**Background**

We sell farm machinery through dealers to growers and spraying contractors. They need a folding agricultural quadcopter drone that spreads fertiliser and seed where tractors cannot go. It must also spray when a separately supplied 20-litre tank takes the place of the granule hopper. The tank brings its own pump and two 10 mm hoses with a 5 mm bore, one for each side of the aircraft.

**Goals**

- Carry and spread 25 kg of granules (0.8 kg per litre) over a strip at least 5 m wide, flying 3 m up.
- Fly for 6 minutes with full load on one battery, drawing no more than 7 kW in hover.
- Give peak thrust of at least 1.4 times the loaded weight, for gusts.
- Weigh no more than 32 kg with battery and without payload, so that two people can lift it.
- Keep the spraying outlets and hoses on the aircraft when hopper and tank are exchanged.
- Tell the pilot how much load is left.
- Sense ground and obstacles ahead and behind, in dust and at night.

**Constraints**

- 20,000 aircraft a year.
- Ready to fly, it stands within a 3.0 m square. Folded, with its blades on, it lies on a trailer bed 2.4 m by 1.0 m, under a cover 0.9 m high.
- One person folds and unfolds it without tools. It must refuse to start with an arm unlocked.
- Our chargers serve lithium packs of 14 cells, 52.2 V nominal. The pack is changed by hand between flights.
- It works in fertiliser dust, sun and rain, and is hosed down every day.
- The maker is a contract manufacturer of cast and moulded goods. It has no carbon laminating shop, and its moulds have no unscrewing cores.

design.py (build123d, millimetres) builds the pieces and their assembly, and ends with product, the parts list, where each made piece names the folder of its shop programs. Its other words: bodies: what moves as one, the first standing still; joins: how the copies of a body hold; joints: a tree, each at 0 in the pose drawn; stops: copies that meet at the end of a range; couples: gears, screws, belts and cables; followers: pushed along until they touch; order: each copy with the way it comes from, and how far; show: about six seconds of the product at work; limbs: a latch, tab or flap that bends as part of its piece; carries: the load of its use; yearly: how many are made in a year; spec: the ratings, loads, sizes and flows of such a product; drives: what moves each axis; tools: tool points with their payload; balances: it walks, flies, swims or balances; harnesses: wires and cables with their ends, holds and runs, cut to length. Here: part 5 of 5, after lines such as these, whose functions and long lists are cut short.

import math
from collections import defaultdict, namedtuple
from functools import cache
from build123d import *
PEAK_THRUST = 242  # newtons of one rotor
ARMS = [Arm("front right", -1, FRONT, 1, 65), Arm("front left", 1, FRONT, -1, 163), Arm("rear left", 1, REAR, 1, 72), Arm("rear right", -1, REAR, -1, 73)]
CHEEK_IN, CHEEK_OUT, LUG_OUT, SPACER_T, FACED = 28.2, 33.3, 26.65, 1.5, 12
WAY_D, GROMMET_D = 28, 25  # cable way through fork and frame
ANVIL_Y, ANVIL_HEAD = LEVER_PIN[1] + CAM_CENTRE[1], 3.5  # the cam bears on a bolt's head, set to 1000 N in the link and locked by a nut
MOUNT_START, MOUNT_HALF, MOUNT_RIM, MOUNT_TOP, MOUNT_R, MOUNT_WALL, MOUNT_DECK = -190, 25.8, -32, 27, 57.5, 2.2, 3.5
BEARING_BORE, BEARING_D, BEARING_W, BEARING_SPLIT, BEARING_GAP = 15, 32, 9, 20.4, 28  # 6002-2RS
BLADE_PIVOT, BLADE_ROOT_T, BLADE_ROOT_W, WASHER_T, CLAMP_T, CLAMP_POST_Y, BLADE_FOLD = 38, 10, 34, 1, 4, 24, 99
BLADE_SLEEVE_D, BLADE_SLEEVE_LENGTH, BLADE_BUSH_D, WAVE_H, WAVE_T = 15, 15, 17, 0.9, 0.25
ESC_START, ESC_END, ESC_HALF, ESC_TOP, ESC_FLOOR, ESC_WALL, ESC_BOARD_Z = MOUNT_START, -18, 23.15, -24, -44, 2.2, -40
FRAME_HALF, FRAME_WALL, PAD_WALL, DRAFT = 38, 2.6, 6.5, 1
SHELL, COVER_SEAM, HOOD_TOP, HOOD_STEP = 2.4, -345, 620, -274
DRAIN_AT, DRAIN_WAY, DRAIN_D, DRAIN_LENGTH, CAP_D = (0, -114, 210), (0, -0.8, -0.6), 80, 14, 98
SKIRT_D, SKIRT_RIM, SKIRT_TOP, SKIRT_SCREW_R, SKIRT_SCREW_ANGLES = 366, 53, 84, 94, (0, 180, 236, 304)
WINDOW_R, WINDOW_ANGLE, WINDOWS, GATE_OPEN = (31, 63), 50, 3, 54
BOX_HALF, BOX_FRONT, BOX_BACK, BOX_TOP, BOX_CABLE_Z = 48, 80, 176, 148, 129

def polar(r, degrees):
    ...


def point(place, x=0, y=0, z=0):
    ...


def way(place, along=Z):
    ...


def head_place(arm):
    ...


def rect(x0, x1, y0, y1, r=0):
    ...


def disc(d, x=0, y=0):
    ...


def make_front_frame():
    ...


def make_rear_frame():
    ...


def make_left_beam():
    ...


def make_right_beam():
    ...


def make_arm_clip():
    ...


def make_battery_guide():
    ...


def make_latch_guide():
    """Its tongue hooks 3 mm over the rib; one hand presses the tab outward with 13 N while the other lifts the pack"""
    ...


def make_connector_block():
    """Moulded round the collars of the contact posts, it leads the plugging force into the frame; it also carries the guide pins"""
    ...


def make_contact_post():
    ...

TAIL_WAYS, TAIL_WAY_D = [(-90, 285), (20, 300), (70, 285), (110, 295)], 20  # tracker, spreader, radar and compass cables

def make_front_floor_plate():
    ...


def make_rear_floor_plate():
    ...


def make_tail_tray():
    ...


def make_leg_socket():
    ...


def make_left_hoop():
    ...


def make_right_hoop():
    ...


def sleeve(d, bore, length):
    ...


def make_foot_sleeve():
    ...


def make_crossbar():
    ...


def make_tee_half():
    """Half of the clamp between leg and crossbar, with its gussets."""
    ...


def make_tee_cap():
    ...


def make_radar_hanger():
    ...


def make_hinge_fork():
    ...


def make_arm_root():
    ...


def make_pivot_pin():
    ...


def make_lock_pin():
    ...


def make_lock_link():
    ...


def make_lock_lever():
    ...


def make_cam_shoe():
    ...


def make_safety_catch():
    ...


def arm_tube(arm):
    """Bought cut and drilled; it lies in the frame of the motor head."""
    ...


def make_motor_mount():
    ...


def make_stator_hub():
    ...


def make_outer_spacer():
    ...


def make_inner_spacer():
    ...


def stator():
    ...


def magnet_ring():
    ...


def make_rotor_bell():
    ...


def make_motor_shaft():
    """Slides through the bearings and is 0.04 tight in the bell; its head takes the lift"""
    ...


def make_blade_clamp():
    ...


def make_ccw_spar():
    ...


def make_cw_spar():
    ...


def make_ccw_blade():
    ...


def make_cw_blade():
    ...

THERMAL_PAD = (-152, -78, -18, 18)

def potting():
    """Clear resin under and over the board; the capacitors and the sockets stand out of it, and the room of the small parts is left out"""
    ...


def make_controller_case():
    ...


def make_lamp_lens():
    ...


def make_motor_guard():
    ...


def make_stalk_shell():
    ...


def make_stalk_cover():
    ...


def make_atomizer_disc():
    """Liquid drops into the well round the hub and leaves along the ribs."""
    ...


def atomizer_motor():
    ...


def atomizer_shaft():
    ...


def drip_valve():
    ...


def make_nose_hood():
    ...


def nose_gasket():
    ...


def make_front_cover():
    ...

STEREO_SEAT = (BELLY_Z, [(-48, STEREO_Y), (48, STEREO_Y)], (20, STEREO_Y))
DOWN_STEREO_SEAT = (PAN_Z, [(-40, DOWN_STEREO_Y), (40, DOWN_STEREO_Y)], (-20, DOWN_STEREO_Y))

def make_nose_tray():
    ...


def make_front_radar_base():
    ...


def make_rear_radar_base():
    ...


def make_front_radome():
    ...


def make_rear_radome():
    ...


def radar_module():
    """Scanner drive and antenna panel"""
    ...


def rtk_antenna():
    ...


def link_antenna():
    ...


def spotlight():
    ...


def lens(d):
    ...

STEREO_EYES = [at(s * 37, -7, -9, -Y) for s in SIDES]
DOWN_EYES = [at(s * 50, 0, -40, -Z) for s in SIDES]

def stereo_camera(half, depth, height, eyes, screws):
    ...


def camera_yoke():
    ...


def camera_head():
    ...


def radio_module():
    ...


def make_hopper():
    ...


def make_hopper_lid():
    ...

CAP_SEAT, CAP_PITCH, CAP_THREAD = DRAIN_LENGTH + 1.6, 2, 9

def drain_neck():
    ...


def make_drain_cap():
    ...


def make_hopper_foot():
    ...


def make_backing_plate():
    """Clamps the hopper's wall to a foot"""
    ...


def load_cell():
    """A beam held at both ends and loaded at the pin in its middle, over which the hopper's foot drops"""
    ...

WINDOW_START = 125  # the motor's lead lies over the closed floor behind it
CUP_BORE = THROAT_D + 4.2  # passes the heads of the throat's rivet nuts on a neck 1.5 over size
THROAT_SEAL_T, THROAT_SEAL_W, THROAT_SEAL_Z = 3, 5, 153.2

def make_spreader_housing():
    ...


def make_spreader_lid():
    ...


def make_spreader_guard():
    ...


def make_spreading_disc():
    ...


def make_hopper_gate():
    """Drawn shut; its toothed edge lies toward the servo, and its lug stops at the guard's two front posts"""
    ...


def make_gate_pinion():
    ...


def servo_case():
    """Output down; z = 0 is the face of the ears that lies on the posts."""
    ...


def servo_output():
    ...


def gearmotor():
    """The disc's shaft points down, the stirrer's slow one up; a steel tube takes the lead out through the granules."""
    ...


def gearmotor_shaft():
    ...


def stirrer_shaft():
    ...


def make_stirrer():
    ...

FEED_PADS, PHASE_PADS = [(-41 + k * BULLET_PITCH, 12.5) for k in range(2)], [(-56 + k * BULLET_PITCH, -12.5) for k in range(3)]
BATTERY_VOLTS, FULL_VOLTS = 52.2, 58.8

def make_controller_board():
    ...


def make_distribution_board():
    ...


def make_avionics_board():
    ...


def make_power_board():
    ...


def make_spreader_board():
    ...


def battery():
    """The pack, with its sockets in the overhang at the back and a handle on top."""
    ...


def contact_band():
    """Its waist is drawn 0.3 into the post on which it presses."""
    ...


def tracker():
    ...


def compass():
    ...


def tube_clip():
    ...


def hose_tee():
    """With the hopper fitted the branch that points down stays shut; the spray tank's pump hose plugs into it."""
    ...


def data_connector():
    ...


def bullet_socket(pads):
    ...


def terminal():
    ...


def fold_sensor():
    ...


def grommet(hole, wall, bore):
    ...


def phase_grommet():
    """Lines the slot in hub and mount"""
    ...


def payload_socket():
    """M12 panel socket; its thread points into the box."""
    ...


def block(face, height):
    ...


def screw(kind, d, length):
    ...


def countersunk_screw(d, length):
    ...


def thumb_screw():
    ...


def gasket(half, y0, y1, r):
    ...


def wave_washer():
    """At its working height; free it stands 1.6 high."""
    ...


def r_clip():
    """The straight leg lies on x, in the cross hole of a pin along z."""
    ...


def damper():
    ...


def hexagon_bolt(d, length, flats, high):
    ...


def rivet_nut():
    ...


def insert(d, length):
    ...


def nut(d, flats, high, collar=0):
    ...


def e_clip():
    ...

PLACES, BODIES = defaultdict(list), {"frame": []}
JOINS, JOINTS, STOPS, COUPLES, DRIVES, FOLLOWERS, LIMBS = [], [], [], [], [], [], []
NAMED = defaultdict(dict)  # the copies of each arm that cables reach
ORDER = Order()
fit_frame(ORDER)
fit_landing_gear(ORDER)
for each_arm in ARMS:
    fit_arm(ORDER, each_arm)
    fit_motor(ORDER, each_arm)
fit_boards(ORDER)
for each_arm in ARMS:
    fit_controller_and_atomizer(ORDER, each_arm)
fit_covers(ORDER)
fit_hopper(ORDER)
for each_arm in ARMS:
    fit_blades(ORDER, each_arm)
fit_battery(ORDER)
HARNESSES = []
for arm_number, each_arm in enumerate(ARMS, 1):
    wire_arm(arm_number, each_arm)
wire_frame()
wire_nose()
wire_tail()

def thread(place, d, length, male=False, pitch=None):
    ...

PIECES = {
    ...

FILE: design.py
    "Button screw M6x12": {"bought": "ISO7380 M6x12 with thread-lock patch"},
    "Button screw M8x16": {"bought": "ISO7380 M8x16 with thread-lock patch"},
    "Button screw M8x30": {"bought": "ISO7380 M8x30 class 10.9 with thread-lock patch"},
    "Cap screw M5x12": {"bought": "ISO4762 M5x12"},
    "Cap screw M5x18": {"bought": "ISO4762 M5x18"},
    "Cap screw M6x16": {"bought": "ISO4762 M6x16 with thread-lock patch"},
    "Countersunk screw M3x8": {"bought": "ISO10642 M3x8 with thread-lock patch"},
    "Thumb screw M4x16": {"bought": "knurled thumb screw M4 x 16, with collar, head 16 x 9.5, with nylon patch", "finish": "stainless steel", "material": "stainless steel 303", "threads": [thread(Location(), 4, 16, True)]},
    "Tapping screw 2.9x9.5": {"bought": "TAPPING 2.9x9.5"},
    "Tapping screw 2.9x13": {"bought": "TAPPING 2.9x13"},
    "Tapping screw 3.5x13": {"bought": "TAPPING 3.5x13"},
}


def copies(name, piece):
    return [place * piece for place in PLACES[name]]


if __name__ == "__main__":
    assembly = Compound(children=[
        *copies("Front frame", make_front_frame()),  # Front frame
        *copies("Rear frame", make_rear_frame()),  # Rear frame
        *copies("Left beam", make_left_beam()),  # Left beam
        *copies("Right beam", make_right_beam()),  # Right beam
        *copies("Front floor plate", make_front_floor_plate()),  # Front floor plate
        *copies("Rear floor plate", make_rear_floor_plate()),  # Rear floor plate
        *copies("Arm clip", make_arm_clip()),  # Arm clip
        *copies("Battery guide", make_battery_guide()),  # Battery guide
        *copies("Latch guide", make_latch_guide()),  # Latch guide
        *copies("Connector block", make_connector_block()),  # Connector block
        *copies("Contact post", make_contact_post()),  # Contact post
        *copies("Tail tray", make_tail_tray()),  # Tail tray
        *copies("Leg socket", make_leg_socket()),  # Leg socket
        *copies("Left hoop", make_left_hoop()),  # Left hoop
        *copies("Right hoop", make_right_hoop()),  # Right hoop
        *copies("Foot sleeve", make_foot_sleeve()),  # Foot sleeve
        *copies("Crossbar", make_crossbar()),  # Crossbar
        *copies("Tee half", make_tee_half()),  # Tee half
        *copies("Tee cap", make_tee_cap()),  # Tee cap
        *copies("Radar hanger", make_radar_hanger()),  # Radar hanger

        *copies("Hinge fork", make_hinge_fork()),  # Hinge fork
        *copies("Arm root", make_arm_root()),  # Arm root
        *copies("Pivot pin", make_pivot_pin()),  # Pivot pin
        *copies("Lock pin", make_lock_pin()),  # Lock pin
        *copies("Lock link", make_lock_link()),  # Lock link
        *copies("Lock lever", make_lock_lever()),  # Lock lever
        *copies("Cam shoe", make_cam_shoe()),  # Cam shoe
        *copies("Safety catch", make_safety_catch()),  # Safety catch
        *copies("Motor mount", make_motor_mount()),  # Motor mount
        *copies("Stator hub", make_stator_hub()),  # Stator hub
        *copies("Outer spacer", make_outer_spacer()),  # Outer spacer
        *copies("Inner spacer", make_inner_spacer()),  # Inner spacer
        *copies("Rotor bell", make_rotor_bell()),  # Rotor bell
        *copies("Motor shaft", make_motor_shaft()),  # Motor shaft
        *copies("Blade clamp", make_blade_clamp()),  # Blade clamp
        *copies("CCW spar", make_ccw_spar()),  # CCW spar
        *copies("CW spar", make_cw_spar()),  # CW spar
        *copies("CCW blade", make_ccw_blade()),  # CCW blade
        *copies("CW blade", make_cw_blade()),  # CW blade
        *copies("Controller case", make_controller_case()),  # Controller case
        *copies("Red lens", make_lamp_lens()),  # Red lens
        *copies("Green lens", make_lamp_lens()),  # Green lens
        *copies("Motor guard", make_motor_guard()),  # Motor guard
        *copies("Stalk shell", make_stalk_shell()),  # Stalk shell
        *copies("Stalk cover", make_stalk_cover()),  # Stalk cover
        *copies("Atomizer disc", make_atomizer_disc()),  # Atomizer disc
        *copies("Nose hood", make_nose_hood()),  # Nose hood
        *copies("Front cover", make_front_cover()),  # Front cover
        *copies("Nose tray", make_nose_tray()),  # Nose tray
        *copies("Front radar base", make_front_radar_base()),  # Front radar base
        *copies("Rear radar base", make_rear_radar_base()),  # Rear radar base
        *copies("Front radome", make_front_radome()),  # Front radome
        *copies("Rear radome", make_rear_radome()),  # Rear radome
        *copies("Hopper", make_hopper()),  # Hopper
        *copies("Hopper lid", make_hopper_lid()),  # Hopper lid
        *copies("Drain cap", make_drain_cap()),  # Drain cap
        *copies("Hopper foot", make_hopper_foot()),  # Hopper foot
        *copies("Backing plate", make_backing_plate()),  # Backing plate
        *copies("Spreader housing", make_spreader_housing()),  # Spreader housing
        *copies("Spreader lid", make_spreader_lid()),  # Spreader lid
        *copies("Spreader guard", make_spreader_guard()),  # Spreader guard
        *copies("Spreading disc", make_spreading_disc()),  # Spreading disc
        *copies("Hopper gate", make_hopper_gate()),  # Hopper gate
        *copies("Gate pinion", make_gate_pinion()),  # Gate pinion
        *copies("Stirrer", make_stirrer()),  # Stirrer
        *copies("Controller board", make_controller_board()),  # Controller board
        *copies("Distribution board", make_distribution_board()),  # Distribution board
        *copies("Avionics board", make_avionics_board()),  # Avionics board
        *copies("Power board", make_power_board()),  # Power board
        *copies("Spreader board", make_spreader_board()),  # Spreader board
        *copies("Front right tube", arm_tube(ARMS[0])),  # Front right tube
        *copies("Front left tube", arm_tube(ARMS[1])),  # Front left tube
        *copies("Rear left tube", arm_tube(ARMS[2])),  # Rear left tube
        *copies("Rear right tube", arm_tube(ARMS[3])),  # Rear right tube
        *copies("Stator", stator()),  # Stator
        *copies("Magnet ring", magnet_ring()),  # Magnet ring
        *copies("Bearing outer ring", sleeve(BEARING_D, BEARING_SPLIT + 0.2, BEARING_W)),  # Bearing outer ring
        *copies("Bearing inner ring", sleeve(BEARING_SPLIT, BEARING_BORE, BEARING_W)),  # Bearing inner ring
        *copies("Retaining washer", sleeve(20, 8.4, 2)),  # Retaining washer
        *copies("Blade washer", sleeve(28, BLADE_SLEEVE_D + 0.2, WASHER_T)),  # Blade washer
        *copies("Blade bush", sleeve(BLADE_BUSH_D, BLADE_SLEEVE_D + 0.02, BLADE_ROOT_T)),  # Blade bush
        *copies("Blade sleeve", sleeve(BLADE_SLEEVE_D - 0.04, 8.2, BLADE_SLEEVE_LENGTH)),  # Blade sleeve
        *copies("Wave washer", wave_washer()),  # Wave washer
        *copies("Hinge spacer", sleeve(18, 8.2, SPACER_T)),  # Hinge spacer
        *copies("Fold magnet", block(disc(4), 3)),  # Fold magnet
        *copies("Fold sensor", fold_sensor()),  # Fold sensor
        *copies("E-clip", e_clip()),  # E-clip
        *copies("R-clip", r_clip()),  # R-clip
        *copies("Thermal pad", block(rect(*THERMAL_PAD), ESC_BOARD_Z - ESC_FLOOR - ESC_WALL)),  # Thermal pad
        *copies("Potting", potting()),  # Potting
        *copies("Rubber washer", sleeve(10, 4.3, 3.2)),  # Rubber washer
        *copies("Board damper", damper()),  # Board damper
        *copies("Atomizer motor", atomizer_motor()),  # Atomizer motor
        *copies("Atomizer shaft", atomizer_shaft()),  # Atomizer shaft
        *copies("Drip valve", drip_valve()),  # Drip valve
        *copies("Hose tee", hose_tee()),  # Hose tee
        *copies("Radar module", radar_module()),  # Radar module
        *copies("RTK antenna", rtk_antenna()),  # RTK antenna
        *copies("Link antenna", link_antenna()),  # Link antenna
        *copies("Spotlight", spotlight()),  # Spotlight
        *copies("Spotlight lens", lens(19)),  # Spotlight lens
        *copies("Camera yoke", camera_yoke()),  # Camera yoke
        *copies("Camera head", camera_head()),  # Camera head
        *copies("Camera lens", lens(24)),  # Camera lens
        *copies("Forward stereo camera", stereo_camera(58, 7, 17, STEREO_EYES, STEREO_SEAT[1])),  # Forward stereo camera
        *copies("Forward stereo lens", lens(9)),  # Forward stereo lens
        *copies("Downward stereo camera", stereo_camera(68, 16, 40, DOWN_EYES, DOWN_STEREO_SEAT[1])),  # Downward stereo camera
        *copies("Downward stereo lens", lens(9)),  # Downward stereo lens
        *copies("Radio module", radio_module()),  # Radio module
        *copies("Load cell", load_cell()),  # Load cell
        *copies("Drain neck", drain_neck()),  # Drain neck
        *copies("Drain gasket", sleeve(77, 66, CAP_SEAT - DRAIN_LENGTH + 0.4)),  # Drain gasket
        *copies("Throat seal", sleeve(CUP_BORE, CUP_BORE - 2 * THROAT_SEAL_T, THROAT_SEAL_W)),  # Throat seal
        *copies("Box gasket", gasket(BOX_HALF - 0.5, BOX_FRONT + 0.5, BOX_BACK - 0.5, 5.5)),  # Box gasket
        *copies("Connector gasket", gasket(27.7, -24.2, 24.2, 6.2)),  # Connector gasket
        *copies("Nose gasket", nose_gasket()),  # Nose gasket
        *copies("Gate servo", servo_case()),  # Gate servo
        *copies("Gate servo output", servo_output()),  # Gate servo output
        *copies("Spreader gearmotor", gearmotor()),  # Spreader gearmotor
        *copies("Spreader gearmotor shaft", gearmotor_shaft()),  # Spreader gearmotor shaft
        *copies("Stirrer shaft", stirrer_shaft()),  # Stirrer shaft
        *copies("Disc washer", sleeve(30, 5.3, 1.5)),  # Disc washer
        *copies("Battery", battery()),  # Battery
        *copies("Battery contact band", contact_band()),  # Battery contact band
        *copies("Guide pin", block(disc(6), 36)),  # Guide pin
        *copies("Data connector", data_connector()),  # Data connector
        *copies("Screw terminal", terminal()),  # Screw terminal
        *copies("Feed socket", bullet_socket(FEED_PADS)),  # Feed socket
        *copies("Phase socket", bullet_socket(PHASE_PADS)),  # Phase socket
        *copies("Tracker", tracker()),  # Tracker
        *copies("Compass", compass()),  # Compass
        *copies("Tube clip", tube_clip()),  # Tube clip
        *copies("Lock nut M4", nut(4, 7, 3.2, 5)),  # Lock nut M4
        *copies("Lock nut M5", nut(5, 8, 4.7, 6.2)),  # Lock nut M5
        *copies("Thin nut M6", nut(6, 10, 3.2)),  # Thin nut M6
        *copies("Thin nut M8", nut(8, 13, 4)),  # Thin nut M8
        *copies("Set screw M4x6", block(disc(4), -6)),  # Set screw M4x6
        *copies("Arm grommet", grommet(GROMMET_D, PAD_WALL, 10.5)),  # Arm grommet
        *copies("Tail grommet", grommet(TAIL_WAY_D, SHELL, 5)),  # Tail grommet
        *copies("Motor lead bush", grommet(12, 3.4, 5.8)),  # Motor lead bush
        *copies("Box bush", grommet(12, 2, 5.8)),  # Box bush
        *copies("Phase grommet", phase_grommet()),  # Phase grommet
        *copies("Payload socket", payload_socket()),  # Payload socket
        *copies("Thin nut M12", nut(12, 18, 6)),  # Thin nut M12
        *copies("Lock adjuster", hexagon_bolt(5, 12, 8, ANVIL_HEAD)),  # Lock adjuster
        *copies("Thin nut M5", nut(5, 8, 2.5)),  # Thin nut M5
        *copies("Large washer M4", sleeve(12, 4.3, 1)),  # Large washer M4
        *copies("Washer M5", sleeve(10, 5.3, WASHER_T)),  # Washer M5
        *copies("Rivet nut M4", rivet_nut()),  # Rivet nut M4
        *copies("Insert M3", insert(3, 3)),  # Insert M3
        *copies("Load cell bush", grommet(12, 4.2, 2.8)),  # Load cell bush
        *copies("Button screw M3x6", screw("Button", 3, 6)),  # Button screw M3x6
        *copies("Button screw M3x8", screw("Button", 3, 8)),  # Button screw M3x8
        *copies("Button screw M3x10", screw("Button", 3, 10)),  # Button screw M3x10
        *copies("Button screw M4x8", screw("Button", 4, 8)),  # Button screw M4x8
        *copies("Button screw M4x12", screw("Button", 4, 12)),  # Button screw M4x12
        *copies("Button screw M4x30", screw("Button", 4, 30)),  # Button screw M4x30
        *copies("Button screw M4x40", screw("Button", 4, 40)),  # Button screw M4x40
        *copies("Button screw M5x8", screw("Button", 5, 8)),  # Button screw M5x8
        *copies("Button screw M5x10", screw("Button", 5, 10)),  # Button screw M5x10
        *copies("Button screw M5x12", screw("Button", 5, 12)),  # Button screw M5x12
        *copies("Button screw M5x16", screw("Button", 5, 16)),  # Button screw M5x16
        *copies("Button screw M5x60", screw("Button", 5, 60)),  # Button screw M5x60
        *copies("Button screw M6x12", screw("Button", 6, 12)),  # Button screw M6x12
        *copies("Button screw M8x16", screw("Button", 8, 16)),  # Button screw M8x16
        *copies("Button screw M8x30", screw("Button", 8, 30)),  # Button screw M8x30
        *copies("Cap screw M5x12", screw("Cap", 5, 12)),  # Cap screw M5x12
        *copies("Cap screw M5x18", screw("Cap", 5, 18)),  # Cap screw M5x18
        *copies("Cap screw M6x16", screw("Cap", 6, 16)),  # Cap screw M6x16
        *copies("Countersunk screw M3x8", countersunk_screw(3, 8)),  # Countersunk screw M3x8
        *copies("Thumb screw M4x16", thumb_screw()),  # Thumb screw M4x16
        *copies("Tapping screw 2.9x9.5", screw("Tapping", 2.9, 9.5)),  # Tapping screw 2.9x9.5
        *copies("Tapping screw 2.9x13", screw("Tapping", 2.9, 13)),  # Tapping screw 2.9x13
        *copies("Tapping screw 3.5x13", screw("Tapping", 3.5, 13)),  # Tapping screw 3.5x13
    ])

FLYING = {f"{a.name} {axis}": turn for a in ARMS for axis, turn in (("rotor", 1080), ("atomizer", 1440))}
product = {
    "name": "Folding agricultural quadcopter with granule spreader",
    "yearly": 20000,
    "pieces": PIECES,
    "bodies": BODIES,
    "joins": JOINS,
    "joints": JOINTS,
    "stops": STOPS,
    "couples": COUPLES,
    "limbs": LIMBS,
    "followers": FOLLOWERS,
    "drives": DRIVES,
    "tools": [{"on": "Hopper-1", "at": [0, -35, 500], "payload_kg": 25}],
    "balances": True,
    "harnesses": HARNESSES,
    "order": ORDER,
    "carries": [{"on": ["Hopper-1"], "newtons": 250}],
    "show": [{"move": {**FLYING, "camera tilt": 60}, "seconds": 2, "steady": True},
             {"move": {**{k: 2 * v for k, v in FLYING.items()}, "gate": GATE_OPEN, "spreading disc": 720}, "seconds": 2, "steady": True},
             {"move": {**{k: 3 * v for k, v in FLYING.items()}, "camera tilt": 0, "spreading disc": 1440}, "seconds": 2, "steady": True}],
    "spec": {"grams": 32000, "size": [None, None, 780], "volts": BATTERY_VOLTS, "watts": 7000, "run_hours": 0.1,
             "loads": [{"on": NAMED[a]["mount"], "newtons": PEAK_THRUST, "way": way(head_place(a)), "at": point(head_place(a), z=MOUNT_TOP)} for a in ARMS[1:3]],
             "work": [{"drive": "gate", "by": "motor", "out": "gate", "travel": GATE_OPEN, "newtons": 1000, "rated": 2000}],
             "flows": [{"of": "granules", "bar": 0, "in": [0, -35, 300], "out": [*polar(sum(WINDOW_R) / 2, WINDOW_START + WINDOW_ANGLE / 2), SKIRT_TOP - 4],
                        "open": {"gate": GATE_OPEN}, "shut": {"gate": 0}, "bore": 25}]},
}
